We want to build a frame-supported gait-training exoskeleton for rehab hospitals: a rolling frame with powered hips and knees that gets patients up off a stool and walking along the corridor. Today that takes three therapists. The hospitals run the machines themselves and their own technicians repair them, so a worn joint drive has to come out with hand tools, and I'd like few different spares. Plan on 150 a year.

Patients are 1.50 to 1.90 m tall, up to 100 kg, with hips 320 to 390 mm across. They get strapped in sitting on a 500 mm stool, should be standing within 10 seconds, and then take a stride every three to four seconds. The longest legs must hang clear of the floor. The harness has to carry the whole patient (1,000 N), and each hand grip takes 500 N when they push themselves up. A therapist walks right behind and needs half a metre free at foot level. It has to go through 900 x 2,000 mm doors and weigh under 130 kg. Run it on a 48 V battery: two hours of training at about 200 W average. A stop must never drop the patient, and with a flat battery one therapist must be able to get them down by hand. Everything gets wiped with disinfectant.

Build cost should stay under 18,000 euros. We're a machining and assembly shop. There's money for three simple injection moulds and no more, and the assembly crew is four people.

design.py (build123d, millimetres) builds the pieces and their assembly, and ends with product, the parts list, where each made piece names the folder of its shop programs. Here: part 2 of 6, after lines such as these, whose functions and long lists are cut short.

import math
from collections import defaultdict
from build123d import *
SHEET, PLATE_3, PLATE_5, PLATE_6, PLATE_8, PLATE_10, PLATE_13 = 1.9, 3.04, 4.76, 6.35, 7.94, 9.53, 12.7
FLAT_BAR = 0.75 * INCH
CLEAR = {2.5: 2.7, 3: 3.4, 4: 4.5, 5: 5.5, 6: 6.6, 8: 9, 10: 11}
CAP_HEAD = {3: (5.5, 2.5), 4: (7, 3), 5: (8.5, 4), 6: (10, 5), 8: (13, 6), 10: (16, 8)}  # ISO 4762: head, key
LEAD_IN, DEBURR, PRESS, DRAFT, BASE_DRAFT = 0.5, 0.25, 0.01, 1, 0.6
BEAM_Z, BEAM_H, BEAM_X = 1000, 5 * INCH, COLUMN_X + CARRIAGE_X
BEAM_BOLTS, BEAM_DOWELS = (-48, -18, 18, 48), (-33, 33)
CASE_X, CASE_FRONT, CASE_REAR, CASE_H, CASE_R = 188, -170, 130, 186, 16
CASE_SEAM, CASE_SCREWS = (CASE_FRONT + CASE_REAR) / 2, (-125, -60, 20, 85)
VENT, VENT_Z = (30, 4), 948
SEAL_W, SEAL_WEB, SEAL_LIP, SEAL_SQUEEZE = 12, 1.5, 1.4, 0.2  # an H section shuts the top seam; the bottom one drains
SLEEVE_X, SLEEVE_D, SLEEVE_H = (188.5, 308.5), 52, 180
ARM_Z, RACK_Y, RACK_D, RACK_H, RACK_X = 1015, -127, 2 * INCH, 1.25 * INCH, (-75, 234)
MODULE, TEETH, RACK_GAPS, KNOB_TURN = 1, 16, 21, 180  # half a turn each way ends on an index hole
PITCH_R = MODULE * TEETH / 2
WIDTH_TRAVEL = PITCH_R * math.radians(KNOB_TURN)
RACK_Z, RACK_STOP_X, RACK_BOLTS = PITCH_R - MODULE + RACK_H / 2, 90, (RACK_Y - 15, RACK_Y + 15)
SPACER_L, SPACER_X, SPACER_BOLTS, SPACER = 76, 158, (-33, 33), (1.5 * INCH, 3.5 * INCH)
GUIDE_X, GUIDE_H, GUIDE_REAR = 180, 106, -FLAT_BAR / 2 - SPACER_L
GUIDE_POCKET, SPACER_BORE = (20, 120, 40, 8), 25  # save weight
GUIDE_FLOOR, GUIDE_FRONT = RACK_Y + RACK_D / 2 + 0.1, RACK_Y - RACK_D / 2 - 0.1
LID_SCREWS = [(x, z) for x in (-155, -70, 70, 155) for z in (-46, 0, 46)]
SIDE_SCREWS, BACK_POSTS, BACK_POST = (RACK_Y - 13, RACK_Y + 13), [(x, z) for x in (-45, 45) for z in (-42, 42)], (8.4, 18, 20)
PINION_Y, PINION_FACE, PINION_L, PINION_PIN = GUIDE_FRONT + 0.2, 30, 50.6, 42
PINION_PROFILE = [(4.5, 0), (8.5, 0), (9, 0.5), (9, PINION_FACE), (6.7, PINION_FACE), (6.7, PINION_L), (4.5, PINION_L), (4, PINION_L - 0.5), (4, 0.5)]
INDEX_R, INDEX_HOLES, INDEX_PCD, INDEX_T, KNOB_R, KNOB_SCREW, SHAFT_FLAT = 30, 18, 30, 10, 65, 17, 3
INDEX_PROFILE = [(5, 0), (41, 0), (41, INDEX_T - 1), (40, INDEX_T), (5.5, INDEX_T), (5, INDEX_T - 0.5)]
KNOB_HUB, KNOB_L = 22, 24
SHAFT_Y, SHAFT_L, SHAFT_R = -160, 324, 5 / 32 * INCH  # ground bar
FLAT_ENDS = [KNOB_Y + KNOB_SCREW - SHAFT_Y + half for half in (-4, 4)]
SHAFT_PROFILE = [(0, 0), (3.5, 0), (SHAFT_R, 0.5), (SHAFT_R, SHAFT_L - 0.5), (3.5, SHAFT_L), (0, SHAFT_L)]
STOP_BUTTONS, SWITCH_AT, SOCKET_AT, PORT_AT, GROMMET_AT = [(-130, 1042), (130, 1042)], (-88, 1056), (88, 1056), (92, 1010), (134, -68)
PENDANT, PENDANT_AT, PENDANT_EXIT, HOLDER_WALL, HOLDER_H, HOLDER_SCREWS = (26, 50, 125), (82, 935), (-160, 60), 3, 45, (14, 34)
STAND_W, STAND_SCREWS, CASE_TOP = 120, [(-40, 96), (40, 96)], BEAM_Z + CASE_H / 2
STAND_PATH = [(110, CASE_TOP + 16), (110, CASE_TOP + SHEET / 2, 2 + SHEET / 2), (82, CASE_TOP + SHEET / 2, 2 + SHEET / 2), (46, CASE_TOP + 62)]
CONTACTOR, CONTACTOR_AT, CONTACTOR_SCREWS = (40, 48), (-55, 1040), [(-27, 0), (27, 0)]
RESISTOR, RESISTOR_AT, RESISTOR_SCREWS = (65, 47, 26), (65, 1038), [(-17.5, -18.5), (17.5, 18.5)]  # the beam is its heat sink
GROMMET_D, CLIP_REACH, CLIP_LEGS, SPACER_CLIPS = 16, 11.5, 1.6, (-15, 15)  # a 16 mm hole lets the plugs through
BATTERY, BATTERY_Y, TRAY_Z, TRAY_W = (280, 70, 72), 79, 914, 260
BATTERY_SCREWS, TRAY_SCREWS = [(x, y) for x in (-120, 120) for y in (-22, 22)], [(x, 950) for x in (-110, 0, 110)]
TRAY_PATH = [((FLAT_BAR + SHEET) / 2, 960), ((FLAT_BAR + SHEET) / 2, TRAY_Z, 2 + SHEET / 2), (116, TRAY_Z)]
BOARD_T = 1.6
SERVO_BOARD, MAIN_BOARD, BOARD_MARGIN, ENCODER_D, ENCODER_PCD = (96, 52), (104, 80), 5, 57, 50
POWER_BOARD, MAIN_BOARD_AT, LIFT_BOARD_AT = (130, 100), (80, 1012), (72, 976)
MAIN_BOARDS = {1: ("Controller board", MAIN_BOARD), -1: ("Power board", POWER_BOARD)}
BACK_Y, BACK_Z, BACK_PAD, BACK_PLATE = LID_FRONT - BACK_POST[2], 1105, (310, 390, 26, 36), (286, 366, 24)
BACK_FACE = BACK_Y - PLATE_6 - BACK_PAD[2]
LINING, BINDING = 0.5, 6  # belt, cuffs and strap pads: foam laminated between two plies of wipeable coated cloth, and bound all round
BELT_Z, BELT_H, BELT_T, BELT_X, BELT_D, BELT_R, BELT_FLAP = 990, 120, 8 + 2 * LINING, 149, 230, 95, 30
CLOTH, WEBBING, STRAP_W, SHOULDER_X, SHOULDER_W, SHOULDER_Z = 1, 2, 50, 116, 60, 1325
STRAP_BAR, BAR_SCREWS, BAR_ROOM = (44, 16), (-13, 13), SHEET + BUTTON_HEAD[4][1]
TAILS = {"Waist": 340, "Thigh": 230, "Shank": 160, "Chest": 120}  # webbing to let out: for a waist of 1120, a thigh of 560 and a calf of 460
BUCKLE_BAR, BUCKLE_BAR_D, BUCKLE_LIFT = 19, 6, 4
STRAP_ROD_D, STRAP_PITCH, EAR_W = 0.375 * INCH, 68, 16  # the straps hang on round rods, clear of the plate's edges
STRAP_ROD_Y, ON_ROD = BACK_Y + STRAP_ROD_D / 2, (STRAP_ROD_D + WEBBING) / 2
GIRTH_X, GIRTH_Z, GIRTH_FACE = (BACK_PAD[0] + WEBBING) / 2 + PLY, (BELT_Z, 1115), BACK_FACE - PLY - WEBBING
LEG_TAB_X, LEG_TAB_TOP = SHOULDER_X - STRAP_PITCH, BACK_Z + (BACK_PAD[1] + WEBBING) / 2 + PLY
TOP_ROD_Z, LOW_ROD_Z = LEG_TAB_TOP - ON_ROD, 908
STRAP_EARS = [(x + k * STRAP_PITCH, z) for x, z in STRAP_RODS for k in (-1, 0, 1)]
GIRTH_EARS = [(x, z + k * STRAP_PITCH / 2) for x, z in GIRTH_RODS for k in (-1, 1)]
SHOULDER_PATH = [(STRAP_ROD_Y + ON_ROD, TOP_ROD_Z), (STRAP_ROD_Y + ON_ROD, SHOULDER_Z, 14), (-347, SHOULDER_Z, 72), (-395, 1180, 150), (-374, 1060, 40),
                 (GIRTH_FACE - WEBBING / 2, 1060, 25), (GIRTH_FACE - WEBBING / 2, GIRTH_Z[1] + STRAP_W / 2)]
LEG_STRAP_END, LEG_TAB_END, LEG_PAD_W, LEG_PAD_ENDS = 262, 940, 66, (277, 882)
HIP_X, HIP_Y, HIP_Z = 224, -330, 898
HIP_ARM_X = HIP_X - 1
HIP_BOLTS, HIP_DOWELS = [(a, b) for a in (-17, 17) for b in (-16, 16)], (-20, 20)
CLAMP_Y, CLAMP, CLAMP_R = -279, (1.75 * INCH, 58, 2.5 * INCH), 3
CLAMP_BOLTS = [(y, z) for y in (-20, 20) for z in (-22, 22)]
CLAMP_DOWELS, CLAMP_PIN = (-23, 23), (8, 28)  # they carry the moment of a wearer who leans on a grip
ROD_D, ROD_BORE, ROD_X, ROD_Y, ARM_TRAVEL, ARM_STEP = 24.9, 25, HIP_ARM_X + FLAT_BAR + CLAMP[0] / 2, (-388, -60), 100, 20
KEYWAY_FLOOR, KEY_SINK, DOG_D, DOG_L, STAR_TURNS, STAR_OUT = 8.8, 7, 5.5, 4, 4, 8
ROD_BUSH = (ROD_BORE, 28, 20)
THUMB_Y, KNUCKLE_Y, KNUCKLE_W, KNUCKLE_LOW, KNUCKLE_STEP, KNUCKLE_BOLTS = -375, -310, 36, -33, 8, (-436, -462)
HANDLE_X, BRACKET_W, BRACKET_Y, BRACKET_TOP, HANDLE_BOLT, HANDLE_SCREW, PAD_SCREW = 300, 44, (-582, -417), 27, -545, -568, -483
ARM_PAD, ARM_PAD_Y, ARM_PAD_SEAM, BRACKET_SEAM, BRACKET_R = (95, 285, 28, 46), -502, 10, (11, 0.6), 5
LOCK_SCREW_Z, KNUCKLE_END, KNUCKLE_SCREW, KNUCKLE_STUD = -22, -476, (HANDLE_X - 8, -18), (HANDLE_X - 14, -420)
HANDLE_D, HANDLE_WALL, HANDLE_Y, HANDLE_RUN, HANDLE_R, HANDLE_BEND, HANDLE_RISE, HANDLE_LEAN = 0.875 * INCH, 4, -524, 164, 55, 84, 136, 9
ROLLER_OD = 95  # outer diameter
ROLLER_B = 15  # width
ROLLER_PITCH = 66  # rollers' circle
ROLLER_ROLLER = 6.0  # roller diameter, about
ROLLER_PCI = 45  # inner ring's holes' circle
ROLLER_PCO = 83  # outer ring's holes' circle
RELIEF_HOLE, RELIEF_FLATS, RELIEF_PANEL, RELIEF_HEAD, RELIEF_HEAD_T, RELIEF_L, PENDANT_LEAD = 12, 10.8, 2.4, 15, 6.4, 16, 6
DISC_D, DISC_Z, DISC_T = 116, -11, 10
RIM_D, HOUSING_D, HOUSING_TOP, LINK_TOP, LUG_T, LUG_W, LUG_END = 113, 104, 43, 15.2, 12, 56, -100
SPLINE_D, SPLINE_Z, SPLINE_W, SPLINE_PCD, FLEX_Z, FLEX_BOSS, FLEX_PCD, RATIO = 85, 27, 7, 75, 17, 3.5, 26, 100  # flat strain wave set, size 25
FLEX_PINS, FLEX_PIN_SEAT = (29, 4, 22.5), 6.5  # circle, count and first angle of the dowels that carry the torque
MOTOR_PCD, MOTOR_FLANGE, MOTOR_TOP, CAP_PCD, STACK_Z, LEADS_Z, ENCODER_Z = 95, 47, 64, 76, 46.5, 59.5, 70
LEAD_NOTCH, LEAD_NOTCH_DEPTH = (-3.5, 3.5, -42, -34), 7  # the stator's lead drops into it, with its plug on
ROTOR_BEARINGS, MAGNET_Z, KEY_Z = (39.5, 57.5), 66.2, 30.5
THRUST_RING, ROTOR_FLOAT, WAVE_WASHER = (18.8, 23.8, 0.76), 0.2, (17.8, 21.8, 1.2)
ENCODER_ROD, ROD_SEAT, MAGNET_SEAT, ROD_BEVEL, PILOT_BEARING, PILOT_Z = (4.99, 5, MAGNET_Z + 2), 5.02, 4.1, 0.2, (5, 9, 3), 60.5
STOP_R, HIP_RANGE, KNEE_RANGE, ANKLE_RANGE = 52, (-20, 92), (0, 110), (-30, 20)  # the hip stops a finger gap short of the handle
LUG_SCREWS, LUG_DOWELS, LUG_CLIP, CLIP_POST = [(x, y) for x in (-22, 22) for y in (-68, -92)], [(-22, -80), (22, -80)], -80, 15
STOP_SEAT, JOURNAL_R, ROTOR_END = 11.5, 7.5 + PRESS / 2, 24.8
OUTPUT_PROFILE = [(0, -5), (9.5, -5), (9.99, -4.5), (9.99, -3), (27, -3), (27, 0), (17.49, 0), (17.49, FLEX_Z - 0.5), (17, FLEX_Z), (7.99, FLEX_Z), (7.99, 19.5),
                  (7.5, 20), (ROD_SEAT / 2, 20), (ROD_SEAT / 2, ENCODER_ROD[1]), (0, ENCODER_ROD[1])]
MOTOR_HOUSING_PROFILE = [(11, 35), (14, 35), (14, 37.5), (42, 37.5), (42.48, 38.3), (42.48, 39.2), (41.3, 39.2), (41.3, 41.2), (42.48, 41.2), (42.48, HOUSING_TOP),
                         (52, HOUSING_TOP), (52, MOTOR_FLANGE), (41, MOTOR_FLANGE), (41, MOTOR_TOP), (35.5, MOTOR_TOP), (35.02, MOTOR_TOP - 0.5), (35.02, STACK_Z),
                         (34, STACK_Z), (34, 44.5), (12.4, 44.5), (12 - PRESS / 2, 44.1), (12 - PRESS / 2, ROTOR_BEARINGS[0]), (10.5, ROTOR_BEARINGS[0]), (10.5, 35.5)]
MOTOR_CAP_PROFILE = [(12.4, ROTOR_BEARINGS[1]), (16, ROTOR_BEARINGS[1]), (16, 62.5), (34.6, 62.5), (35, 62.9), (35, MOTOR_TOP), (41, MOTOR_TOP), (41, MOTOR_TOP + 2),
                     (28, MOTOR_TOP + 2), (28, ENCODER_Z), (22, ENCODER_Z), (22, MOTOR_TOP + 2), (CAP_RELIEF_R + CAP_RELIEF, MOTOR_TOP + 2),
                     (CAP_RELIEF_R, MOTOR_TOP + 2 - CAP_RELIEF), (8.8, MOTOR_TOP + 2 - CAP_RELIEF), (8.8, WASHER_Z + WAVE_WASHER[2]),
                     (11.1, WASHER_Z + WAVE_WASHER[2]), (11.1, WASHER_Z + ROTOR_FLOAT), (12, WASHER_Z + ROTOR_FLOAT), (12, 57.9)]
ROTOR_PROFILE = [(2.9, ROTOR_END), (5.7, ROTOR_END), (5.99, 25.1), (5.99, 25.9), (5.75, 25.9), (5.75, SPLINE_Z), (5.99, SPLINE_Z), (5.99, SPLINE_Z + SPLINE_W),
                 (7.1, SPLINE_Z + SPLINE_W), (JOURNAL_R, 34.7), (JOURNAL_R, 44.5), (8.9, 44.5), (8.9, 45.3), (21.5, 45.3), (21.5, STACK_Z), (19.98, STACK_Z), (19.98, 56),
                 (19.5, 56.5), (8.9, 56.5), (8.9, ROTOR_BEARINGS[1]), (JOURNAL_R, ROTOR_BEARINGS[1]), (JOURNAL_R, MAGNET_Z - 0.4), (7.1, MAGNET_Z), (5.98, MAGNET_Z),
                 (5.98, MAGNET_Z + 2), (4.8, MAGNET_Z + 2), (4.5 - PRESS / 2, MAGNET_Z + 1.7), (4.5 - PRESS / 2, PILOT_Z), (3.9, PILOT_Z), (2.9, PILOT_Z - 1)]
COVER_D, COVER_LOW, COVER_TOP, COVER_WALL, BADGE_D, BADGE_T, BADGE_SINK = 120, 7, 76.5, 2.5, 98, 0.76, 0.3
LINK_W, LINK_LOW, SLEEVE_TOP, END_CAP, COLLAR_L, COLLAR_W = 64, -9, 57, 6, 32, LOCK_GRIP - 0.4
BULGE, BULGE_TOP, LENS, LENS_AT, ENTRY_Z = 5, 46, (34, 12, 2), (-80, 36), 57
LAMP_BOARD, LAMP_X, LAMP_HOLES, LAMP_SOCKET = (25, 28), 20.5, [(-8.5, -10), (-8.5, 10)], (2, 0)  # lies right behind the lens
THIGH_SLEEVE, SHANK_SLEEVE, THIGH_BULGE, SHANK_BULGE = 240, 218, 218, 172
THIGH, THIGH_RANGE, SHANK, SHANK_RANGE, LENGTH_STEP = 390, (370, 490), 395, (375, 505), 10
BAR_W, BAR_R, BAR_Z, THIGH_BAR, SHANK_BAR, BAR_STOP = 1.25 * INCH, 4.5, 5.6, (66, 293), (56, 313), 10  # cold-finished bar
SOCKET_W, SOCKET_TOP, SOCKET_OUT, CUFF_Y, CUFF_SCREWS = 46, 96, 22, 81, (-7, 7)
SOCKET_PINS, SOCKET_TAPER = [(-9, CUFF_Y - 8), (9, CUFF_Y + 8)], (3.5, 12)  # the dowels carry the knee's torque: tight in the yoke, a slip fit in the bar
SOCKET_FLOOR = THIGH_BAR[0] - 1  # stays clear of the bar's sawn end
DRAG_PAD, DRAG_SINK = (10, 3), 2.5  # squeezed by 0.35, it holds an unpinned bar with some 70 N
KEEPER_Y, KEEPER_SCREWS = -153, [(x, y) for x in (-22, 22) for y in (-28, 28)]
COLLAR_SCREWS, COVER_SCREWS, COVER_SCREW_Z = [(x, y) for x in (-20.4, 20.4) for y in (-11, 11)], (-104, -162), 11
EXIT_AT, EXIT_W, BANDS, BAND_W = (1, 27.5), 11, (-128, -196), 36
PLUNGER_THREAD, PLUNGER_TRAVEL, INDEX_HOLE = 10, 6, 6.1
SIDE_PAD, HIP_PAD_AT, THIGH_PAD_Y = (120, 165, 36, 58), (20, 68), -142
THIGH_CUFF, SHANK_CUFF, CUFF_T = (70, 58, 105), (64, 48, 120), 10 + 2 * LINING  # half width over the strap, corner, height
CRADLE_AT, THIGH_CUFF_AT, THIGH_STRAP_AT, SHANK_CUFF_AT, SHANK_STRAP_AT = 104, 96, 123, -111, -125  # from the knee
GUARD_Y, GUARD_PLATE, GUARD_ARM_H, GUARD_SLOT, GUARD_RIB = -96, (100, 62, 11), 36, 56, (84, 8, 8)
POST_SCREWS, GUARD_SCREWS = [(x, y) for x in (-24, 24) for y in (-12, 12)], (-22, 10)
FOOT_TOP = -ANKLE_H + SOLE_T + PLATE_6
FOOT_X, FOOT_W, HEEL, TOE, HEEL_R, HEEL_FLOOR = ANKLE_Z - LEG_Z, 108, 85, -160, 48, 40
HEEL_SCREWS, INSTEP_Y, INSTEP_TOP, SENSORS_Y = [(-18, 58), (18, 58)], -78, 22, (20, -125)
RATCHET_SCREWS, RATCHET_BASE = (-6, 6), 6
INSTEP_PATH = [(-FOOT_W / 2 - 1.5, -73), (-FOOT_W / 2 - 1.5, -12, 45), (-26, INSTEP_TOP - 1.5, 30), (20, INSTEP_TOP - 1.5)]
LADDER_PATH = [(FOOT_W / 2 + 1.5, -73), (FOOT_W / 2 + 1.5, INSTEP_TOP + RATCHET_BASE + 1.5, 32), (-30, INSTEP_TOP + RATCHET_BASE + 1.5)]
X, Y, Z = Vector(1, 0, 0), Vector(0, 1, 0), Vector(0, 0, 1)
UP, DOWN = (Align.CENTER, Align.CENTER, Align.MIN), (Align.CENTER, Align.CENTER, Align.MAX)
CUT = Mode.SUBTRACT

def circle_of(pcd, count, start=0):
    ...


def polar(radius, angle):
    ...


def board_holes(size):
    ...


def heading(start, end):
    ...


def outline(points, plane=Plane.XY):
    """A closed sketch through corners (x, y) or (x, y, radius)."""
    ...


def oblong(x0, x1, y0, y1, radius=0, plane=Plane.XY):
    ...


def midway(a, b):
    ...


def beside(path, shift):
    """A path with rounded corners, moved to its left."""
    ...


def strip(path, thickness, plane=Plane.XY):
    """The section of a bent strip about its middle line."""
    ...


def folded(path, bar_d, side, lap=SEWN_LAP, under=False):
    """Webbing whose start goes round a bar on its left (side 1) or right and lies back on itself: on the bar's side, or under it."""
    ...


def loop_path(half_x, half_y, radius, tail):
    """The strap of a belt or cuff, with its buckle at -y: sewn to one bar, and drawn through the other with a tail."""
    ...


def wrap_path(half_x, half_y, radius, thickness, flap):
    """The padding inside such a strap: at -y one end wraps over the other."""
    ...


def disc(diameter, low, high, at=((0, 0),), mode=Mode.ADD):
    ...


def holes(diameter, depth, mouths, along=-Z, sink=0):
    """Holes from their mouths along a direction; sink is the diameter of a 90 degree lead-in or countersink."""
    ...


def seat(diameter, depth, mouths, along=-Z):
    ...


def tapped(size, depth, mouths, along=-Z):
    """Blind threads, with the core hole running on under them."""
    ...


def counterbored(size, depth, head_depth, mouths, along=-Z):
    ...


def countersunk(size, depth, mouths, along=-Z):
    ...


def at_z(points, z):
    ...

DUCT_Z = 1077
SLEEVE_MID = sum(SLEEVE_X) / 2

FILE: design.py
def make_lift_beam():
    face = FLAT_BAR / 2
    with BuildPart() as beam:
        with Locations((0, 0, BEAM_Z)):
            Box(2 * BEAM_X, FLAT_BAR, BEAM_H)
        holes(13, FLAT_BAR, [(0, face, ARM_Z)], -Y)
        tapped(4, 10, [(x, face, z) for x, z in TRAY_SCREWS], -Y)
        tapped(4, 10, [(at[0] + x, -face, at[1] + z) for at, screws in ((CONTACTOR_AT, CONTACTOR_SCREWS), (RESISTOR_AT, RESISTOR_SCREWS)) for x, z in screws], Y)
        for s in (-1, 1):
            tapped(8, 20, [(s * BEAM_X, 0, BEAM_Z + z) for z in BEAM_BOLTS], X * -s)
            holes(5.98, 10, [(s * BEAM_X, 0, BEAM_Z + z) for z in BEAM_DOWELS], X * -s)
            holes(CLEAR[8], FLAT_BAR, [(s * SPACER_X, face, ARM_Z + z) for z in SPACER_BOLTS], -Y)
            tapped(3, 7, [(s * MAIN_BOARD_AT[0] + x, face, MAIN_BOARD_AT[1] + z) for x, z in board_holes(MAIN_BOARDS[s][1])], -Y)
            tapped(3, 7, [(s * LIFT_BOARD_AT[0] + x, -face, LIFT_BOARD_AT[1] + z) for x, z in board_holes(SERVO_BOARD)], Y)
            tapped(4, 10, [(s * SLEEVE_MID, 0, BEAM_Z - BEAM_H / 2)], Z)
    return beam.part


def sleeve_section():
    inner, web = SLEEVE_D / 2 - COVER_WALL, BEAM_H / 2 + COVER_WALL
    with BuildSketch() as section:
        RectangleRounded(SLEEVE_D, SLEEVE_H, 6)
        add(oblong(-inner, inner, -BEAM_H / 2, BEAM_H / 2 + 0.5, 1), mode=CUT)
        add(oblong(-inner, inner, web + 0.5, SLEEVE_H / 2 - COVER_WALL, 3.5), mode=CUT)  # cable duct
        add(oblong(-inner, inner, -SLEEVE_H / 2 + COVER_WALL, -web, 3.5), mode=CUT)
        with GridLocations(FLAT_BAR + 0.5 + COVER_WALL, BEAM_H - 4, 2, 2):  # ribs that straddle the beam
            RectangleRounded(COVER_WALL, 8, 1)
    return section.sketch


def make_beam_sleeve():
    with BuildPart() as sleeve:
        extrude(Plane.YZ * sleeve_section(), (SLEEVE_X[1] - SLEEVE_X[0]) / 2, both=True)
        holes(9, COVER_WALL, [(0, 0, -SLEEVE_H / 2)], Z)
        holes(CLEAR[4], COVER_WALL, [(0, 0, -BEAM_H / 2)])
    return sleeve.part


def make_guide_spacer():
    with BuildPart() as spacer:
        Box(*SPACER, SPACER_L, align=UP)
        holes(CLEAR[8], SPACER_L, [(0, y, SPACER_L) for y in SPACER_BOLTS])
        holes(SPACER_BORE, SPACER_L, [(0, 0, SPACER_L)])
        for s in (-1, 1):
            tapped(5, 10, [(s * SPACER[0] / 2, y, -GROMMET_AT[1] - CLIP_REACH - FLAT_BAR / 2) for y in SPACER_CLIPS], X * -s)
    return spacer.part


def make_guide_case():
    with BuildPart() as case:
        extrude(oblong(GUIDE_FRONT, GUIDE_REAR, -GUIDE_H / 2, GUIDE_H / 2, 0, Plane.YZ), GUIDE_X, both=True)
        with BuildSketch(Plane.XZ.offset(-GUIDE_FLOOR)):
            with Locations((0, RACK_Z), (0, -RACK_Z)):
                Rectangle(2 * GUIDE_X, RACK_H + 0.2)
            Rectangle(30, 2 * RACK_Z)
        extrude(amount=GUIDE_FLOOR - GUIDE_FRONT, mode=CUT)
        holes(10, GUIDE_REAR - GUIDE_FLOOR, [(0, GUIDE_REAR, 0)], -Y)
        tapped(6, 13, [(x, GUIDE_FRONT, z) for x, z in LID_SCREWS], Y)
        near, far, half, deep = GUIDE_POCKET
        for s in (-1, 1):
            extrude(oblong(s * near, s * far, -half, half, 10, Plane.XZ.offset(-GUIDE_REAR)), deep, dir=-Y, mode=CUT)
            holes(8, GUIDE_REAR - GUIDE_FLOOR, [(s * SPACER_X, GUIDE_REAR, z) for z in SPACER_BOLTS], -Y)
            tapped(5, 10, [(s * GUIDE_X, y, 0) for y in SIDE_SCREWS], X * -s)
    return case.part


def make_guide_lid():  # its slots stop the racks
    with BuildPart() as lid:
        with BuildSketch():
            RectangleRounded(2 * GUIDE_X - 1, GUIDE_H + 8, 3)
            with Locations((RACK_STOP_X, RACK_Z), (-RACK_STOP_X, -RACK_Z)):
                SlotCenterToCenter(2 * WIDTH_TRAVEL, CAP_HEAD[5][0] + 0.3, mode=CUT)
        extrude(amount=PLATE_10)
        holes(10, PLATE_10, [(0, 0, PLATE_10)])
        holes(CLEAR[6], PLATE_10, at_z(LID_SCREWS, PLATE_10))
        holes(8, PLATE_10, at_z(BACK_POSTS, PLATE_10))
    return lid.part


def rack_blank():
    """Milled all over: it slides in the guide case, and its bevelled end keys into the hip arm."""
    with BuildPart() as blank:
        extrude(oblong(*RACK_X, RACK_Z - RACK_H / 2, RACK_Z + RACK_H / 2, 0, Plane.XZ.offset(-RACK_Y)), RACK_D / 2, both=True)
        chamfer(blank.edges().filter_by(Axis.Y).group_by(Axis.X)[-1], LEAD_IN)
    return blank.part


def make_rack():  # slides in grease
    half, slope = math.pi * MODULE / 4, math.tan(math.radians(20))
    with BuildPart() as rack:
        add(rack_blank())
        with BuildSketch(Plane.XZ.offset(-RACK_Y)):
            gap = outline([(s * (half - h * slope), PITCH_R + h) for s, h in ((-1, -MODULE), (1, -MODULE), (1, 1.25 * MODULE), (-1, 1.25 * MODULE))])
            with GridLocations(math.pi * MODULE, 1, RACK_GAPS, 1):
                add(gap)
        extrude(amount=RACK_D / 2, both=True, mode=CUT)
        tapped(10, 25, [(RACK_X[1], y, RACK_Z) for y in RACK_BOLTS], -X)
        tapped(5, 12, [(RACK_STOP_X, RACK_Y - RACK_D / 2, RACK_Z)], Y)
    return rack.part


BACKLASH = 0.12


def make_pinion():
    base = PITCH_R * math.cos(math.radians(20))
    involute = lambda r: math.tan(math.acos(base / r)) - math.acos(base / r)
    half_gap = lambda r: math.degrees((math.pi * MODULE / 2 + BACKLASH) / (2 * PITCH_R) + involute(r) - involute(PITCH_R))
    radii = [base + (PITCH_R + 1.2 * MODULE - base) * k / 4 for k in range(5)]
    with BuildSketch() as gap:
        with BuildLine():
            flanks = [[polar(r, s * half_gap(r)) for r in radii] for s in (-1, 1)]
            for flank in flanks:
                Spline(*flank)
            Polyline(flanks[0][0], *[polar(PITCH_R - 1.25 * MODULE, s * half_gap(base)) for s in (-1, 1)], flanks[1][0])
            Line(flanks[0][-1], flanks[1][-1])
        make_face()
    with BuildPart() as pinion:
        revolve(outline(PINION_PROFILE, Plane.XZ), Axis.Z)
        with BuildSketch():
            with PolarLocations(0, TEETH, 180 / TEETH):
                add(gap.sketch)
        extrude(amount=PINION_FACE, mode=CUT)
        holes(2.98, 24, [(12, 0, PINION_PIN)], -X)
    return pinion.part


def make_width_shaft():
    with BuildPart() as shaft:
        revolve(outline(SHAFT_PROFILE, Plane.XZ), Axis.Z)
        holes(3, 12, [(6, 0, PINION_Y + PINION_PIN - SHAFT_Y)], -X)
        extrude(oblong(-5, 5, *FLAT_ENDS, 0, Plane.YZ.offset(SHAFT_FLAT)), 2, dir=X, mode=CUT)
    return shaft.part


def make_index_ring():
    with BuildPart() as ring:
        revolve(outline(INDEX_PROFILE, Plane.XZ), Axis.Z)
        holes(INDEX_HOLE, INDEX_T, at_z(circle_of(2 * INDEX_R, INDEX_HOLES, 90), INDEX_T))
        holes(4, INDEX_T, at_z(circle_of(INDEX_PCD, 4, 45), INDEX_T))
    return ring.part


def make_width_knob():
    with BuildPart() as knob:
        disc(2 * KNOB_R, 0, PLUNGER_THREAD)
        disc(KNOB_HUB, 0, KNOB_L)
        holes(8, KNOB_L, [(0, 0, KNOB_L)])
        holes(12, PLUNGER_THREAD, [(0, INDEX_R, PLUNGER_THREAD)])
        holes(6, KNOB_HUB / 2, [(KNOB_HUB / 2, 0, KNOB_SCREW)], -X)
        disc(36, 0, PLUNGER_THREAD, circle_of(2 * KNOB_R + 26, 8, 22.5), CUT)
    return knob.part


def make_side_panel():
    low, high = BEAM_Z - CASE_H / 2 + SHEET, BEAM_Z + CASE_H / 2 - SHEET
    with BuildPart() as panel:
        with BuildSketch(Plane.YZ):
            add(oblong(CASE_FRONT + SHEET, CASE_REAR - SHEET, low, high, CASE_R + 0.5))
            with Locations((0, BEAM_Z)):
                Rectangle(FLAT_BAR + 0.5, BEAM_H + 0.5, mode=CUT)
            with Locations((0, DUCT_Z - 8)):
                RectangleRounded(14, 26, 5, mode=CUT)
            with Locations((RACK_Y, ARM_Z + RACK_Z), (RACK_Y, ARM_Z - RACK_Z)):
                RectangleRounded(RACK_D + 3, RACK_H + 3, 3, mode=CUT)
            with Locations((CASE_SEAM, high)):
                Rectangle(SEAL_W + 0.5, 2 * (SEAL_LIP - SEAL_SQUEEZE), mode=CUT)
        extrude(amount=PLATE_8 / 2, both=True)
        holes(CLEAR[5], PLATE_8, [(PLATE_8 / 2, y, ARM_Z) for y in SIDE_SCREWS], -X)
        holes(4, PLATE_8, [(PLATE_8 / 2, PENDANT_AT[0], PENDANT_AT[1] + z) for z in HOLDER_SCREWS], -X)  # the pendant's holder fits either side
        tapped(4, 10, [(0, y, high) for y in CASE_SCREWS])
        tapped(4, 10, [(0, y, low) for y in CASE_SCREWS], Z)
    return panel.part


def make_window_bezel():
    with BuildPart() as bezel:
        extrude(oblong(-168, -56, -63, 63, 20, Plane.YZ), 1.5, both=True)
        extrude(oblong(-155, -70, -49, 49, 6, Plane.YZ), 1.5, both=True, mode=CUT)
    return bezel.part


def shell_path(wall_y):
    way, half = math.copysign(1, wall_y - CASE_SEAM), (CASE_H - SHEET) / 2
    wall, radius = wall_y - way * SHEET / 2, CASE_R + SHEET / 2
    return [(CASE_SEAM + 0.25 * way, BEAM_Z - half), (wall, BEAM_Z - half, radius), (wall, BEAM_Z + half, radius), (CASE_SEAM + way * SEAL_WEB / 2, BEAM_Z + half)]


def bent_shell(wall_y):
    """Half of the case, with its cut edges broken."""
    with BuildPart() as shell:
        extrude(strip(shell_path(wall_y), SHEET, Plane.YZ), CASE_X, both=True)
        chamfer([e for e in shell.edges() if abs(e.center().X) > CASE_X - 1 or abs(e.center().Y - CASE_SEAM) < SEAL_WEB], DEBURR)
    return shell.part


def case_screws(ys, up):
    return [(s * (GUIDE_X + PLATE_8 / 2), y, BEAM_Z + up * CASE_H / 2) for s in (-1, 1) for y in ys]


def make_front_shell():
    with BuildPart() as shell:
        add(bent_shell(CASE_FRONT))
        holes(CLEAR[4], CASE_H, case_screws(CASE_SCREWS[:2], 1))
        holes(BACK_POST[1] + 2, SHEET, [(x, CASE_FRONT, ARM_Z + z) for x, z in BACK_POSTS], Y)
        holes(GROMMET_D, SHEET, [(s * GROMMET_AT[0], GROMMET_AT[1], BEAM_Z - CASE_H / 2) for s in (-1, 1)], Z)
    return shell.part


def make_rear_shell():
    with BuildPart() as shell:
        add(bent_shell(CASE_REAR))
        holes(CLEAR[4], CASE_H, case_screws(CASE_SCREWS[2:], 1))
        holes(CLEAR[4], SHEET, at_z(STAND_SCREWS, CASE_TOP))
        with BuildSketch(Plane.XY.offset(CASE_TOP - CASE_H)):  # the strain relief bush's hole: its flats keep the pendant's lead from twisting
            with Locations(PENDANT_EXIT):
                Circle(RELIEF_HOLE / 2)
                Rectangle(RELIEF_HEAD, RELIEF_FLATS, mode=Mode.INTERSECT)
        extrude(amount=SHEET, mode=CUT)
        with BuildSketch(Plane.XZ.offset(-CASE_REAR)):
            with Locations(*STOP_BUTTONS):
                Circle(22.3 / 2)  # IEC 60947-5-1 panel hole
            with Locations(SWITCH_AT):
                Rectangle(19.2, 12.9)
            with Locations(SOCKET_AT):
                Circle(8.1)  # GX16 panel hole
            with Locations(PORT_AT):
                Circle(6.1)  # GX12 panel hole
            with Locations((0, ARM_Z)):
                Circle(7)
                with Locations(*circle_of(INDEX_PCD, 4, 45)):
                    Circle(CLEAR[4] / 2)
            with Locations((0, VENT_Z)):
                with GridLocations(14, 1, 17, 1):
                    SlotOverall(*VENT, rotation=90)
        extrude(amount=SHEET, mode=CUT)
        openings = shell.faces().sort_by(Axis.Y)[-1].inner_wires().edges()
        chamfer([e for e in openings if abs(e.center().Z - VENT_Z) < VENT[0]], DEBURR)
    return shell.part


def make_battery_tray():
    with BuildPart() as tray:
        extrude(strip(TRAY_PATH, SHEET, Plane.YZ), TRAY_W / 2, both=True)
        holes(CLEAR[4], SHEET, [(x, FLAT_BAR / 2, z) for x, z in TRAY_SCREWS], Y)
        holes(CLEAR[4], SHEET, [(x, BATTERY_Y + y, TRAY_Z + SHEET / 2) for x, y in BATTERY_SCREWS])
    return tray.part


def make_tablet_stand():
    with BuildPart() as stand:
        extrude(strip(STAND_PATH, SHEET, Plane.YZ), STAND_W / 2, both=True)
        holes(CLEAR[4], SHEET, at_z(STAND_SCREWS, CASE_TOP + SHEET))
    return stand.part


def bare_board(size, fixings=None):
    with BuildPart() as board:
        with BuildSketch():
            RectangleRounded(*size, 2)
            with Locations(*fixings or board_holes(size)):
                Circle(1.6, mode=CUT)
        extrude(amount=BOARD_T)
    return board.part


def make_servo_board():
    return bare_board(SERVO_BOARD)


def make_controller_board():
    return bare_board(MAIN_BOARD)


def make_power_board():
    return bare_board(POWER_BOARD)


def make_lamp_board():
    return bare_board(LAMP_BOARD, LAMP_HOLES)


def make_encoder_board():
    with BuildPart() as board:
        disc(ENCODER_D, 0, BOARD_T)
        holes(CLEAR[2.5], BOARD_T, at_z(circle_of(ENCODER_PCD, 3, 90), BOARD_T))
    return board.part


# Harness

def cushion(width, length, thickness, radius, inset=0):
    """A pad with a flat back; with inset, the foam under its cloth."""
    with BuildPart() as pad:
        with BuildSketch():
            RectangleRounded(width - 2 * inset, length - 2 * inset, radius - inset)
        extrude(amount=thickness - inset, taper=3)
        fillet(pad.edges().group_by(Axis.Z)[-1], 0.7 * thickness - inset)
    return pad.part


def cloth_cover(size):
    with BuildPart() as cover:
        add(cushion(*size))
        add(cushion(*size, CLOTH), mode=CUT)
    return cover.part


def make_back_pad():
    return cushion(*BACK_PAD, CLOTH)


def make_back_pad_cover():
    return cloth_cover(BACK_PAD)


def make_side_pad():
    return cushion(*SIDE_PAD, CLOTH)


def make_side_pad_cover():
    return cloth_cover(SIDE_PAD)


def make_side_pad_backing():
    with BuildPart() as backing:
        with BuildSketch():
            RectangleRounded(*SIDE_PAD[:2], SIDE_PAD[3])
        extrude(amount=CLOTH)
    return backing.part


def make_side_pad_binding():  # shuts the seam between cover and backing
    with BuildPart() as binding:
        with BuildSketch():
            RectangleRounded(*SIDE_PAD[:2], SIDE_PAD[3])
            offset(amount=CLOTH)
            RectangleRounded(*SIDE_PAD[:2], SIDE_PAD[3], mode=CUT)
        extrude(amount=BINDING)
    return binding.part


def make_arm_pad():  # self-skinned foam, with a seam round its side
    (width, length, thickness, radius), step = ARM_PAD, 1
    with BuildPart() as pad:
        with BuildSketch(Plane.XY.offset(ARM_PAD_SEAM)):
            RectangleRounded(width, length, radius)
        extrude(amount=-ARM_PAD_SEAM, taper=3)
        fillet(pad.edges().group_by(Axis.Z)[0], 4.5)
        with Locations((0, 0, ARM_PAD_SEAM)):
            add(cushion(width - 2 * step, length - 2 * step, thickness - ARM_PAD_SEAM, radius - step))
    return pad.part


def make_back_plate():
    (width, height, radius), ear = BACK_PLATE, 24
    with BuildPart() as plate:
        with BuildSketch():
            RectangleRounded(width, height, radius)
            with Locations((0, TOP_ROD_Z - BACK_Z - ear)):
                SlotCenterToCenter(2 * SHOULDER_X + STRAP_PITCH, EAR_W)
            with Locations(*[(x, z - BACK_Z - math.copysign(ear / 2, z - BACK_Z)) for x, z in STRAP_EARS]):
                SlotCenterToCenter(ear, EAR_W, rotation=90)
            with Locations(*[(x - math.copysign(ear / 2, x), z - BACK_Z) for x, z in GIRTH_EARS]):
                SlotCenterToCenter(ear, EAR_W)
            with Locations((0, 110)):
                RectangleRounded(90, 80, 20, mode=CUT)
        extrude(amount=PLATE_6)
        countersunk(8, PLATE_6, [(x, ARM_Z - BACK_Z + z, PLATE_6) for x, z in BACK_POSTS])
        countersunk(5, PLATE_6, [(x, z - BACK_Z, PLATE_6) for x, z in STRAP_EARS + GIRTH_EARS])
    return plate.part


def rod_length(straps):
    return straps * STRAP_PITCH + EAR_W


def strap_rod(straps):
    """Sewn loops slide onto it; a screw on each side of every strap holds it to the back plate's ears."""
    with BuildPart() as rod:
        with BuildSketch(Plane.YZ):
            Circle(STRAP_ROD_D / 2)
        extrude(amount=rod_length(straps) / 2, both=True)
        holes(5, 2 * STRAP_ROD_D, [((k - straps / 2) * STRAP_PITCH, STRAP_ROD_D, 0) for k in range(straps + 1)], -Y)
    return rod.part


def make_strap_rod():
    return strap_rod(2)


def make_girth_rod():
    return strap_rod(1)


def make_strap_bar():  # clamps webbing to metal
    with BuildPart() as bar:
        with BuildSketch():
            RectangleRounded(*STRAP_BAR, 4)
        extrude(amount=SHEET)
        holes(CLEAR[4], SHEET, [(x, 0, SHEET) for x in BAR_SCREWS])
    return bar.part


def band(path, thickness, width):
    with BuildPart() as part:
        extrude(strip(path, thickness), width / 2, both=True)
    return part.part


def ply(pad, side):
    """Middle line, thickness and width inside a pad's binding: of the cloth toward its strap (side 1), the foam (0), or the cloth toward the wearer (-1)."""
    path, thickness, width = pad[:3]
    first, last = (tuple(Vector(end) + heading(end, onward) * BINDING)[:2] for end, onward in (path[:2], path[:-3:-1]))
    return beside([first, *path[1:-1], last], side * (thickness - LINING) / 2), LINING if side else thickness - 2 * LINING, width - 2 * BINDING

def pad_form(pad, layer, inset):
    (path, _, width), (radii, hollow) = layer, pad[3:]
    with BuildPart() as form:
        add(band(*layer))
        if hollow:
            with BuildSketch(Plane.YZ):
                add(outline(hollow))
                if inset:
                    offset(amount=inset, kind=Kind.INTERSECTION)
            extrude(amount=width, both=True, mode=CUT)
        for end, radius in zip((path[0], path[-1]), radii):
            fillet([e for e in form.edges() if math.dist(tuple(e.center())[:2], end) < 0.01], radius - inset)
    return form.part


def pad_ply(pad, side):
    return pad_form(pad, ply(pad, side), BINDING)


def make_binding(pad):  # tape folded over the pressed edge of all three plies and sewn through; drawn solid
    (path, thickness, width), (inner, _, between) = pad[:3], ply(pad, 0)
    with BuildPart() as binding:
        add(pad_form(pad, (path, thickness - LINING, width), 0))
        add(pad_form(pad, (inner, thickness, between), BINDING), mode=CUT)
    return binding.part


def cuff(size, to_bar, rear, strap_edge):
    """The pad bridges the bar that clamps its strap. Behind the knee, toward rear along y, it is cut back to the strap's edge."""
    (half, radius, height), edge = size, math.copysign(size[2] / 2, -rear)
    hollow = [(BINDING, edge), (BINDING + 6 * rear, strap_edge), (rear * half, strap_edge), (rear * half, edge)]
    half_x, half_y = half - to_bar.X * BAR_ROOM / 2, half - to_bar.Y * BAR_ROOM / 2
    return wrap_path(half_x, half_y, radius, CUFF_T, half - radius), CUFF_T, height, (15, 10), hollow


# Pads: middle line, thickness, width, the corners at both ends, and a hollow
THIGH_PAD = cuff(THIGH_CUFF, X, 1, THIGH_STRAP_AT - THIGH_CUFF_AT - STRAP_W / 2)
SHANK_PAD = cuff(SHANK_CUFF, Y, -1, SHANK_STRAP_AT - SHANK_CUFF_AT + STRAP_W / 2)
WAIST_BELT = (wrap_path(BELT_X, BELT_D / 2, BELT_R, BELT_T, BELT_FLAP), BELT_T, BELT_H, (35, 15), None)
WAIST_STRAP = (loop_path(BELT_X, BELT_D / 2, BELT_R, TAILS["Waist"]), WEBBING, STRAP_W)
THIGH_STRAP = (loop_path(THIGH_CUFF[0], *THIGH_CUFF[:2], TAILS["Thigh"]), WEBBING, STRAP_W)
SHANK_STRAP = (loop_path(SHANK_CUFF[0], *SHANK_CUFF[:2], TAILS["Shank"]), WEBBING, STRAP_W)
CHEST_WAY = heading(*SHOULDER_PATH[2:4])
CHEST = Vector(SHOULDER_PATH[2][:2]) + CHEST_WAY * 83.5
CHEST_ENDS = [tuple(CHEST + CHEST_WAY * (s * BUCKLE_BAR))[:2] for s in (-1, 1)]
SHOULDER_STRAP = (folded(folded([*SHOULDER_PATH[:3], CHEST_ENDS[0]], STRAP_ROD_D, 1)[::-1], BUCKLE_BAR_D, 1), WEBBING, STRAP_W)
CHEST_STRAP = (folded([CHEST_ENDS[1], *SHOULDER_PATH[3:]], BUCKLE_BAR_D, -1, TAILS["Chest"]), WEBBING, STRAP_W)
GIRTH_PATH = [(GIRTH_X, STRAP_ROD_Y), (GIRTH_X, GIRTH_FACE + WEBBING / 2, 21), (-GIRTH_X, GIRTH_FACE + WEBBING / 2, 21), (-GIRTH_X, STRAP_ROD_Y)]
BACK_GIRTH = (folded(folded(GIRTH_PATH, STRAP_ROD_D, -1)[::-1], STRAP_ROD_D, 1), WEBBING, STRAP_W)
LEG_STRAP_Y = STRAP_ROD_Y - ON_ROD
LEG_STRAP = (folded(folded([(LEG_STRAP_Y, LOW_ROD_Z), (LEG_STRAP_Y, LEG_STRAP_END)], STRAP_ROD_D, 1)[::-1], BUCKLE_BAR_D, -1), WEBBING, STRAP_W)
LEG_TAB = (folded([(STRAP_ROD_Y, LEG_TAB_TOP), (GIRTH_FACE + 1, LEG_TAB_TOP, 21), (GIRTH_FACE - 18, LEG_TAB_END)], STRAP_ROD_D, 1), WEBBING, STRAP_W)
SHOULDER_PAD = (beside([(BACK_FACE - 40, SHOULDER_Z), *SHOULDER_PATH[2:4], midway(*SHOULDER_PATH[3:5])], (WEBBING + BELT_T) / 2)[::-1], BELT_T, SHOULDER_W, (15, 15), None)
LEG_PAD = ([(LEG_STRAP_Y - (WEBBING + BELT_T) / 2, z) for z in LEG_PAD_ENDS[::-1]], BELT_T, LEG_PAD_W, (28, 28), None)
BAND_FRONT, BAND_REAR, BAND_LOW, BAND_TOP = -(LINK_W + WEBBING) / 2, (LINK_W + WEBBING) / 2 + BULGE, LINK_LOW + WEBBING / 2, SLEEVE_TOP + WEBBING / 2
PAD_BAND = ([(BAND_FRONT - 12, BAND_LOW), (BAND_FRONT, BAND_LOW, 3.5), (BAND_FRONT, BAND_TOP, 11), (BAND_REAR, BAND_TOP, 13), (BAND_REAR, BAND_LOW, 3.5), (BAND_REAR + 10, BAND_LOW)], WEBBING, BAND_W)
CUFF_REACH = THIGH_CUFF[0] + PLATE_5 / 2
CRADLE_R = THIGH_CUFF[1] + PLATE_5 / 2
CRADLE_BEND, CRADLE_WING = 30, 24
CRADLE_Y = THIGH_CUFF[0] - THIGH_CUFF[1] + CRADLE_R * math.tan(math.radians(CRADLE_BEND / 2))
WING_Y, WING_X = polar(CRADLE_WING, CRADLE_BEND)
CUFF_BRACKET = ([(CUFF_REACH - WING_X, -CRADLE_Y - WING_Y), (CUFF_REACH, -CRADLE_Y, CRADLE_R), (CUFF_REACH, CRADLE_Y, CRADLE_R), (CUFF_REACH - WING_X, CRADLE_Y + WING_Y)], PLATE_5, 80)
FOOT_STRAP, LADDER_STRAP = (INSTEP_PATH, 3, STRAP_W), (LADDER_PATH, 3, 20)


def make_waist_belt():
    return pad_ply(WAIST_BELT, 0)


def make_waist_belt_cover():
    return pad_ply(WAIST_BELT, 1)


def make_waist_belt_lining():
    return pad_ply(WAIST_BELT, -1)


def make_waist_strap():
    return band(*WAIST_STRAP)


def anchored(strap, mouths, along):
    """A cuff's strap, with hot-punched holes for the screws of the bar that it passes under."""
    with BuildPart() as part:
        add(band(*strap))
        holes(CLEAR[4], WEBBING, mouths, along)
    return part.part


def make_back_girth():
    return band(*BACK_GIRTH)


def make_shoulder_strap():
    return band(*SHOULDER_STRAP)


def make_chest_strap():
    return band(*CHEST_STRAP)


def make_shoulder_pad():
    return pad_ply(SHOULDER_PAD, 0)


def make_shoulder_pad_cover():
    return pad_ply(SHOULDER_PAD, 1)


def make_shoulder_pad_lining():
    return pad_ply(SHOULDER_PAD, -1)


def make_leg_strap():
    return band(*LEG_STRAP)


def make_leg_tab():
    return band(*LEG_TAB)


def make_leg_pad():
    return pad_ply(LEG_PAD, 0)


def make_leg_pad_cover():
    return pad_ply(LEG_PAD, 1)


def make_leg_pad_lining():
    return pad_ply(LEG_PAD, -1)


def make_thigh_cuff():
    return pad_ply(THIGH_PAD, 0)


def make_thigh_cuff_cover():
    return pad_ply(THIGH_PAD, 1)


def make_thigh_cuff_lining():
    return pad_ply(THIGH_PAD, -1)


def make_thigh_strap():
    return anchored(THIGH_STRAP, [(THIGH_CUFF[0], 0, z) for z in BAR_SCREWS], -X)


def make_shank_cuff():
    return pad_ply(SHANK_PAD, 0)


def make_shank_cuff_cover():
    return pad_ply(SHANK_PAD, 1)


def make_shank_cuff_lining():
    return pad_ply(SHANK_PAD, -1)


def make_shank_strap():
    return anchored(SHANK_STRAP, [(SHANK_CUFF[0], 0, z) for z in BAR_SCREWS], -X)


def make_pad_band():
    return band(*PAD_BAND)


def make_cuff_bracket():
    with BuildPart() as bracket:
        add(band(*CUFF_BRACKET))
        countersunk(5, PLATE_5, [(THIGH_CUFF[0], 0, CUFF_Y - CRADLE_AT + z) for z in CUFF_SCREWS], X)
        holes(4, PLATE_5, [(THIGH_CUFF[0], 0, THIGH_STRAP_AT - CRADLE_AT + z) for z in BAR_SCREWS], X)
    return bracket.part


def make_foot_strap():
    with BuildPart() as strap:
        add(band(*FOOT_STRAP))
        holes(CLEAR[3], 2 * FOOT_W, [(FOOT_W, FOOT_TOP - PLATE_6 / 2, z) for z in BAR_SCREWS], -X)
        holes(CLEAR[4], 5, [(x, INSTEP_TOP, 0) for x in RATCHET_SCREWS], -Y)
    return strap.part


# Hip arms and arm supports

def make_hip_arm():
    outer = HIP_ARM_X + FLAT_BAR
    with BuildPart() as arm:
        half = [(-92, 52, 6), (-168, 52, 30), (-235, 32, 30), (-358, 32, 8)]
        extrude(outline(half + [(y, -z, r) for y, z, r in half[::-1]], Plane.YZ.offset(HIP_ARM_X)), FLAT_BAR, dir=X)
        key = oblong(-160, -80, RACK_Z - RACK_H / 2 - 0.04, RACK_Z + RACK_H / 2 + 0.04, 7, Plane.YZ.offset(HIP_ARM_X))  # keys the rack's end
        extrude(key, RACK_X[1] - HIP_ARM_X, dir=X, mode=CUT)
        holes(CLEAR[10], FLAT_BAR, [(outer, y, RACK_Z) for y in RACK_BOLTS], -X)
        holes(6, FLAT_BAR, [(outer, HIP_Y + y, z) for y, z in HIP_BOLTS] + [(outer, CLAMP_Y + y, z) for y, z in CLAMP_BOLTS], -X)
        holes(5.98, FLAT_BAR, [(outer, HIP_Y + y, 0) for y in HIP_DOWELS], -X)
        holes(7.98, FLAT_BAR, [(outer, CLAMP_Y, z) for z in CLAMP_DOWELS], -X)
        counterbored(6, FLAT_BAR, KEY_SINK, [(HIP_ARM_X, CLAMP_Y, 0)], X)
    return arm.part


def make_arm_clamp():
    with BuildPart() as clamp:
        Box(*CLAMP)
        fillet(clamp.edges().filter_by(Axis.Y), CLAMP_R)
        seat(ROD_BUSH[1], CLAMP[1], [(0, -CLAMP[1] / 2, 0)], Y)
        counterbored(6, CLAMP[0], 7, [(CLAMP[0] / 2, y, z) for y, z in CLAMP_BOLTS], -X)
        holes(8, CLAMP[0] / 2, [(CLAMP[0] / 2, 0, 0)], -X)
        holes(6, CLAMP[0] / 2, [(-CLAMP[0] / 2, 0, 0)], X)
        seat(8.02, CLAMP_PIN[1] / 2 + 1, [(-CLAMP[0] / 2, 0, z) for z in CLAMP_DOWELS], X)
    return clamp.part


def make_arm_rod():
    """Its blind index holes and its keyway lie on the neutral axis."""
    with BuildPart() as rod:
        with BuildSketch(Plane.XZ.offset(-ROD_Y[1])):
            Circle(ROD_D / 2)
        extrude(amount=ROD_Y[1] - ROD_Y[0])
        holes(DOG_D + 0.1, DOG_L + 1, [(ROD_D / 2, CLAMP_Y + y, 0) for y in range(0, ARM_TRAVEL + 1, ARM_STEP)], -X)
        holes(INDEX_HOLE, 2 * ROD_D, [(ROD_D, THUMB_Y, 0)], -X)
        with BuildSketch(Plane.YZ.offset(-KEYWAY_FLOOR)):  # keyway for the stop screw
            with Locations((CLAMP_Y + ARM_TRAVEL / 2, 0)):
                SlotCenterToCenter(ARM_TRAVEL, 6.2)
        extrude(amount=-4, mode=CUT)
    return rod.part


def make_left_knuckle():
    inner, outer = ROD_X - KNUCKLE_W / 2, ROD_X + KNUCKLE_W / 2
    with BuildPart() as knuckle:
        plan = [(inner, KNUCKLE_Y, 3), (inner, -415, 20), (HANDLE_X - 20, KNUCKLE_END, 6), (HANDLE_X + 14, KNUCKLE_END, 6), (HANDLE_X + 14, -424, 10), (outer, -396, 14), (outer, KNUCKLE_Y, 3)]
        extrude(outline(plan, Plane.XY.offset(KNUCKLE_LOW)), 19 - KNUCKLE_LOW, dir=Z)
        extrude(oblong(inner - 5, HANDLE_X + 20, -480, -402, 0, Plane.XY.offset(KNUCKLE_STEP)), 20, dir=Z, mode=CUT)
        seat(ROD_BORE, KNUCKLE_Y - ROD_Y[0], [(ROD_X, KNUCKLE_Y, 0)], -Y)
        holes(CLEAR[6], KNUCKLE_W / 2, [(inner, THUMB_Y, 0)], X)
        holes(6, KNUCKLE_W / 2, [(outer, THUMB_Y, 0)], -X)
        tapped(4, 9, [(KNUCKLE_SCREW[0], KNUCKLE_END, KNUCKLE_SCREW[1])], Y)
        tapped(5, 11, [(*KNUCKLE_STUD, KNUCKLE_LOW)], Z)
        counterbored(8, KNUCKLE_STEP - KNUCKLE_LOW, 8.5, [(HANDLE_X, y, KNUCKLE_LOW) for y in KNUCKLE_BOLTS], Z)
    return knuckle.part


def make_right_knuckle():
    return mirror(make_left_knuckle(), Plane.YZ)


def make_arm_bracket():
    front, rear = BRACKET_Y
    with BuildPart() as bracket:
        side = [(rear, BRACKET_TOP, 2), (front, BRACKET_TOP, 4), (front, KNUCKLE_LOW, 8), (-528, KNUCKLE_LOW, 14), (-496, KNUCKLE_STEP, 14), (rear, KNUCKLE_STEP, 2)]
        extrude(outline(side, Plane.YZ), BRACKET_W / 2, both=True)
        extrude(oblong(-BRACKET_W / 2, BRACKET_W / 2, front, 0, BRACKET_R), -KNUCKLE_LOW, both=True, mode=Mode.INTERSECT)
        for s in (-1, 1):  # the flanks step in under the top plate
            extrude(oblong(front, rear, KNUCKLE_LOW, BRACKET_SEAM[0], 0, Plane.YZ.offset(s * BRACKET_W / 2)), BRACKET_SEAM[1], dir=X * -s, mode=CUT)
        seat(22.5, HANDLE_Y - front, [(0, front, 0)], Y)
        holes(8, -KNUCKLE_LOW, [(0, HANDLE_SCREW, KNUCKLE_LOW)], Z)
        for s in (-1, 1):  # a screw from the outer side locks the handle's set screw
            holes(4, BRACKET_W / 2, [(s * BRACKET_W / 2, HANDLE_SCREW, LOCK_SCREW_Z)], X * -s)
        counterbored(6, BRACKET_TOP - KNUCKLE_LOW, 6.2, [(0, HANDLE_BOLT, KNUCKLE_LOW)], Z)
        holes(CLEAR[6], BRACKET_TOP - KNUCKLE_STEP, [(0, PAD_SCREW, BRACKET_TOP)])
        holes(8, BRACKET_TOP - KNUCKLE_STEP, [(0, y, BRACKET_TOP) for y in KNUCKLE_BOLTS])
    return bracket.part


def make_pad_plate():
    with BuildPart() as plate:
        with BuildSketch():
            SlotOverall(ARM_PAD[1] - 10, ARM_PAD[0] - 10, rotation=90)
        extrude(amount=PLATE_6)
        holes(6, PLATE_6, [(0, y - ARM_PAD_Y, PLATE_6) for y in (HANDLE_BOLT, PAD_SCREW)])
    return plate.part


HANDLE_REACH = HANDLE_R * math.tan(math.radians(HANDLE_BEND / 2))
HANDLE_TIP = polar(HANDLE_REACH + HANDLE_RISE, 180 - HANDLE_BEND)
HANDLE_PATH = [(0, 0), (-HANDLE_RUN - HANDLE_REACH, 0), (HANDLE_TIP[0] - HANDLE_RUN - HANDLE_REACH, HANDLE_TIP[1])]


def make_left_handle():
    with BuildPart() as handle:
        with BuildLine(Plane.YZ):
            FilletPolyline(*HANDLE_PATH, radius=HANDLE_R)
        with BuildSketch(Plane.XZ):
            Circle(HANDLE_D / 2)
            Circle(HANDLE_D / 2 - HANDLE_WALL, mode=CUT)
        sweep()
        plumb = Z.rotate(Axis.Y, HANDLE_LEAN)
        holes(CLEAR[6], 2 * HANDLE_D, [Y * (HANDLE_BOLT - HANDLE_Y) - plumb * HANDLE_D], plumb)  # its bolt sets the lean
    return handle.part


def make_right_handle():
    return mirror(make_left_handle(), Plane.YZ)


# Drive module

def stop_angle(joint_range, way):
    """Where the stop pin stands in the housing, so that it is in the middle of its groove in the middle of the range."""
    return -90 - way * sum(joint_range) / 2


def make_drive_housing():
    with BuildPart() as housing:
        disc(RIM_D, 0, LINK_TOP)
        disc(HOUSING_D, LINK_TOP, HOUSING_TOP)
        with BuildSketch(Plane.XY.offset(LINK_TOP)) as lug:
            Circle(RIM_D / 2)
            add(oblong(-LUG_W / 2, LUG_W / 2, LUG_END, 0, 4))
            fillet([v for v in lug.vertices() if -RIM_D / 2 < v.Y < -1 and abs(v.X) > 1], 7)
        extrude(amount=LUG_T)
        seat(ROLLER_OD, ROLLER_B, [(0, 0, 0)], Z)
        seat(SPLINE_D, HOUSING_TOP - SPLINE_Z, [(0, 0, HOUSING_TOP)])
        holes(68, HOUSING_TOP, [(0, 0, HOUSING_TOP)])
        holes(ROLLER_PITCH + ROLLER_ROLLER, 1, [(0, 0, ROLLER_B)], Z)
        tapped(4, 7, at_z(circle_of(ROLLER_PCO, 8, 22.5), ROLLER_B), Z)
        tapped(3, 6, at_z(circle_of(SPLINE_PCD, 12), SPLINE_Z))
        tapped(3, 7, at_z(circle_of(MOTOR_PCD, 6), HOUSING_TOP))
        holes(4.98, STOP_SEAT, [(*polar(STOP_R, stop_angle(r, way)), 0) for r in (HIP_RANGE, KNEE_RANGE) for way in (-1, 1)], Z)
        holes(CLEAR[5], LUG_T, at_z(LUG_SCREWS, LINK_TOP + LUG_T))
        holes(5, LUG_T, [(0, LUG_CLIP, LINK_TOP + LUG_T)])
        tapped(3, 7, [(s * (LAMP_X + x), LENS_AT[0] + y, LINK_TOP + LUG_T) for s in (-1, 1) for x, y in LAMP_HOLES])
        holes(5.02, LUG_T, at_z(LUG_DOWELS, LINK_TOP + LUG_T))
    return housing.part


def make_output_shaft():
    with BuildPart() as shaft:
        revolve(outline(OUTPUT_PROFILE, Plane.XZ), Axis.Z)
        holes(CLEAR[4], 3, at_z(circle_of(ROLLER_PCI, 8, 22.5), 0))
        tapped(4, 8, at_z(circle_of(FLEX_PCD, 8), FLEX_Z))
        holes(2.98, FLEX_PIN_SEAT, at_z(circle_of(*FLEX_PINS), FLEX_Z))
    return shaft.part


def make_motor_housing():
    with BuildPart() as housing:
        revolve(outline(MOTOR_HOUSING_PROFILE, Plane.XZ), Axis.Z)
        revolve(oblong(23, 33.8, 40.5, 44.5, 0, Plane.XZ), Axis.Z, mode=CUT)  # room for the end windings
        holes(CLEAR[3], MOTOR_FLANGE - HOUSING_TOP, at_z(circle_of(MOTOR_PCD, 6), MOTOR_FLANGE))
        tapped(3, 7, at_z(circle_of(CAP_PCD, 4, 45), MOTOR_TOP))
        extrude(oblong(*LEAD_NOTCH, 0, Plane.XY.offset(MOTOR_TOP)), LEAD_NOTCH_DEPTH, dir=-Z, mode=CUT)
    return housing.part


def make_motor_cap():
    with BuildPart() as cap:
        revolve(outline(MOTOR_CAP_PROFILE, Plane.XZ), Axis.Z)
        holes(CLEAR[3], 2, at_z(circle_of(CAP_PCD, 4, 45), MOTOR_TOP + 2))
        holes(2.5, 8, at_z(circle_of(ENCODER_PCD, 3, 90), ENCODER_Z))
    return cap.part


def make_rotor_shaft():
    with BuildPart() as shaft:
        revolve(outline(ROTOR_PROFILE, Plane.XZ), Axis.Z)
        holes(8.9, 2, [(0, 0, ROTOR_END)], Z)  # seat of the encoder rod's seal
        keyway(4.2, KEY_Z, 6)
    return shaft.part


def make_thrust_ring():  # bears on the outer ring only
    return make_ring(*THRUST_RING)


def make_encoder_rod():
    with BuildPart() as rod:
        disc(*ENCODER_ROD)
        chamfer(rod.edges().filter_by(GeomType.CIRCLE), ROD_BEVEL)
        holes(MAGNET_SEAT, ENCODER_ROD[2] - MAGNET_Z, [(0, 0, ENCODER_ROD[2])])
    return rod.part


def output_disc(neck_width, neck_top, joint_range):
    """The upper link's end of a joint: a disc on the output shaft, with the groove of the stop pin."""
    face, swing = DISC_Z + DISC_T, (joint_range[1] - joint_range[0]) / 2
    with BuildSketch(Plane.XY.offset(DISC_Z)) as plan:
        Circle(DISC_D / 2)
        add(oblong(-neck_width / 2, neck_width / 2, 0, neck_top, 3))
        fillet([v for v in plan.vertices() if 1 < v.Y < DISC_D / 2 and abs(v.X) > 1], 10)
    extrude(plan.sketch, DISC_T, dir=Z)
    with BuildSketch(Plane.XY.offset(face)) as groove:
        with BuildLine(mode=Mode.PRIVATE):
            arc = CenterArc((0, 0), STOP_R, -90 - swing, 2 * swing)
        SlotArc(arc, 5.6)
    extrude(groove.sketch, 4, dir=-Z, mode=CUT)
    holes(55, 2, [(0, 0, face)])
    seat(20, DISC_T - 2, [(0, 0, face - 2)])
    counterbored(4, DISC_T, 4.2, at_z(circle_of(ROLLER_PCI, 8, 22.5), DISC_Z), Z)


def make_hip_plate():
    with BuildPart() as plate:
        output_disc(56, ARM_Z - HIP_Z + 30, HIP_RANGE)
        counterbored(6, DISC_T, 6.2, [(x, ARM_Z - HIP_Z + y, DISC_Z) for x, y in HIP_BOLTS], Z)
        holes(6.02, DISC_T, [(x, ARM_Z - HIP_Z, DISC_Z) for x in HIP_DOWELS], Z)
    return plate.part


def make_knee_yoke():
    with BuildPart() as yoke:
        output_disc(SOCKET_W, SOCKET_TOP, KNEE_RANGE)
        extrude(oblong(-SOCKET_W / 2, SOCKET_W / 2, COVER_D / 2 + 2, SOCKET_TOP, 3, Plane.XY.offset(DISC_Z + DISC_T)), SOCKET_OUT - DISC_Z - DISC_T, dir=Z)
        with BuildSketch(Plane.XZ.offset(-SOCKET_TOP)):
            with Locations((0, BAR_Z)):
                RectangleRounded(BAR_W + 0.15, FLAT_BAR + 0.15, BAR_R)
        extrude(amount=SOCKET_TOP - SOCKET_FLOOR, mode=CUT)
        holes(CLEAR[5], 10, [(0, CUFF_Y + y, DISC_Z) for y in CUFF_SCREWS], Z)
        holes(4.98, SOCKET_OUT - DISC_Z, at_z(SOCKET_PINS, SOCKET_OUT))
        for s in (-1, 1):
            wedge = [(s * SOCKET_W / 2, SOCKET_TOP - SOCKET_TAPER[1]), (s * SOCKET_W / 2, SOCKET_TOP), (s * (SOCKET_W / 2 - SOCKET_TAPER[0]), SOCKET_TOP)]
            extrude(outline(wedge, Plane.XY.offset(DISC_Z)), SOCKET_OUT - DISC_Z, dir=Z, mode=CUT)
    return yoke.part


# Links

def link(sleeve, lengths, bar):
    """A channel for the sliding bar; the slot in its floor stops the bar at both ends."""
    shoulder, end, wide, narrow = END_CAP - sleeve, -sleeve - COLLAR_L, LINK_W / 2, COLLAR_W / 2
    with BuildPart() as part:
        half = [(wide, -55, 2), (wide, shoulder + 9, 3), (narrow, shoulder + 3, 7), (narrow, end, 3)]
        extrude(outline(half + [(-x, y, r) for x, y, r in half[::-1]], Plane.XY.offset(LINK_LOW)), LINK_TOP - LINK_LOW, dir=Z)
        disc(DISC_D + 2, LINK_LOW, LINK_TOP, mode=CUT)
        extrude(oblong(-BAR_W / 2 - 0.1, BAR_W / 2 + 0.1, end, 0, 0, Plane.XY.offset(2 * BAR_Z - LINK_TOP)), 20, dir=Z, mode=CUT)
        for s in (-1, 1):
            side = wide - COVER_WALL - 0.15
            extrude(oblong(s * side, s * (wide + 1), end, 0, 0, Plane.XY.offset(COVER_LOW)), 10, dir=Z, mode=CUT)
            tapped(3, 7, [(s * side, y, COVER_SCREW_Z) for y in COVER_SCREWS], X * -s)
            holes(INDEX_HOLE, 12, [(s * narrow, end + COLLAR_L / 2, BAR_Z)], X * -s)
        with BuildSketch(Plane.XY.offset(LINK_LOW)):
            with Locations((0, bar[1] - BAR_STOP - sum(lengths) / 2)):
                SlotCenterToCenter(lengths[1] - lengths[0], CAP_HEAD[4][0] + 0.3, rotation=90)
        extrude(amount=6, mode=CUT)
        holes(DRAG_PAD[0] + 1, DRAG_SINK, [(0, end + COLLAR_L / 2, 2 * BAR_Z - LINK_TOP)])
        tapped(5, 9.2, at_z(LUG_SCREWS, LINK_TOP))
        holes(4.98, 8, at_z(LUG_DOWELS, LINK_TOP))
        tapped(4, 11, [(x, KEEPER_Y + y, LINK_TOP) for x, y in KEEPER_SCREWS] + [(x, end + COLLAR_L / 2 + y, LINK_TOP) for x, y in COLLAR_SCREWS])
    return part.part


def make_thigh_link():
    return link(THIGH_SLEEVE, THIGH_RANGE, THIGH_BAR)


def make_shank_link():
    with BuildPart() as part:
        add(link(SHANK_SLEEVE, SHANK_RANGE, SHANK_BAR))
        tapped(5, 12, [(x, GUARD_Y + y, LINK_LOW) for x, y in POST_SCREWS], Z)
    return part.part
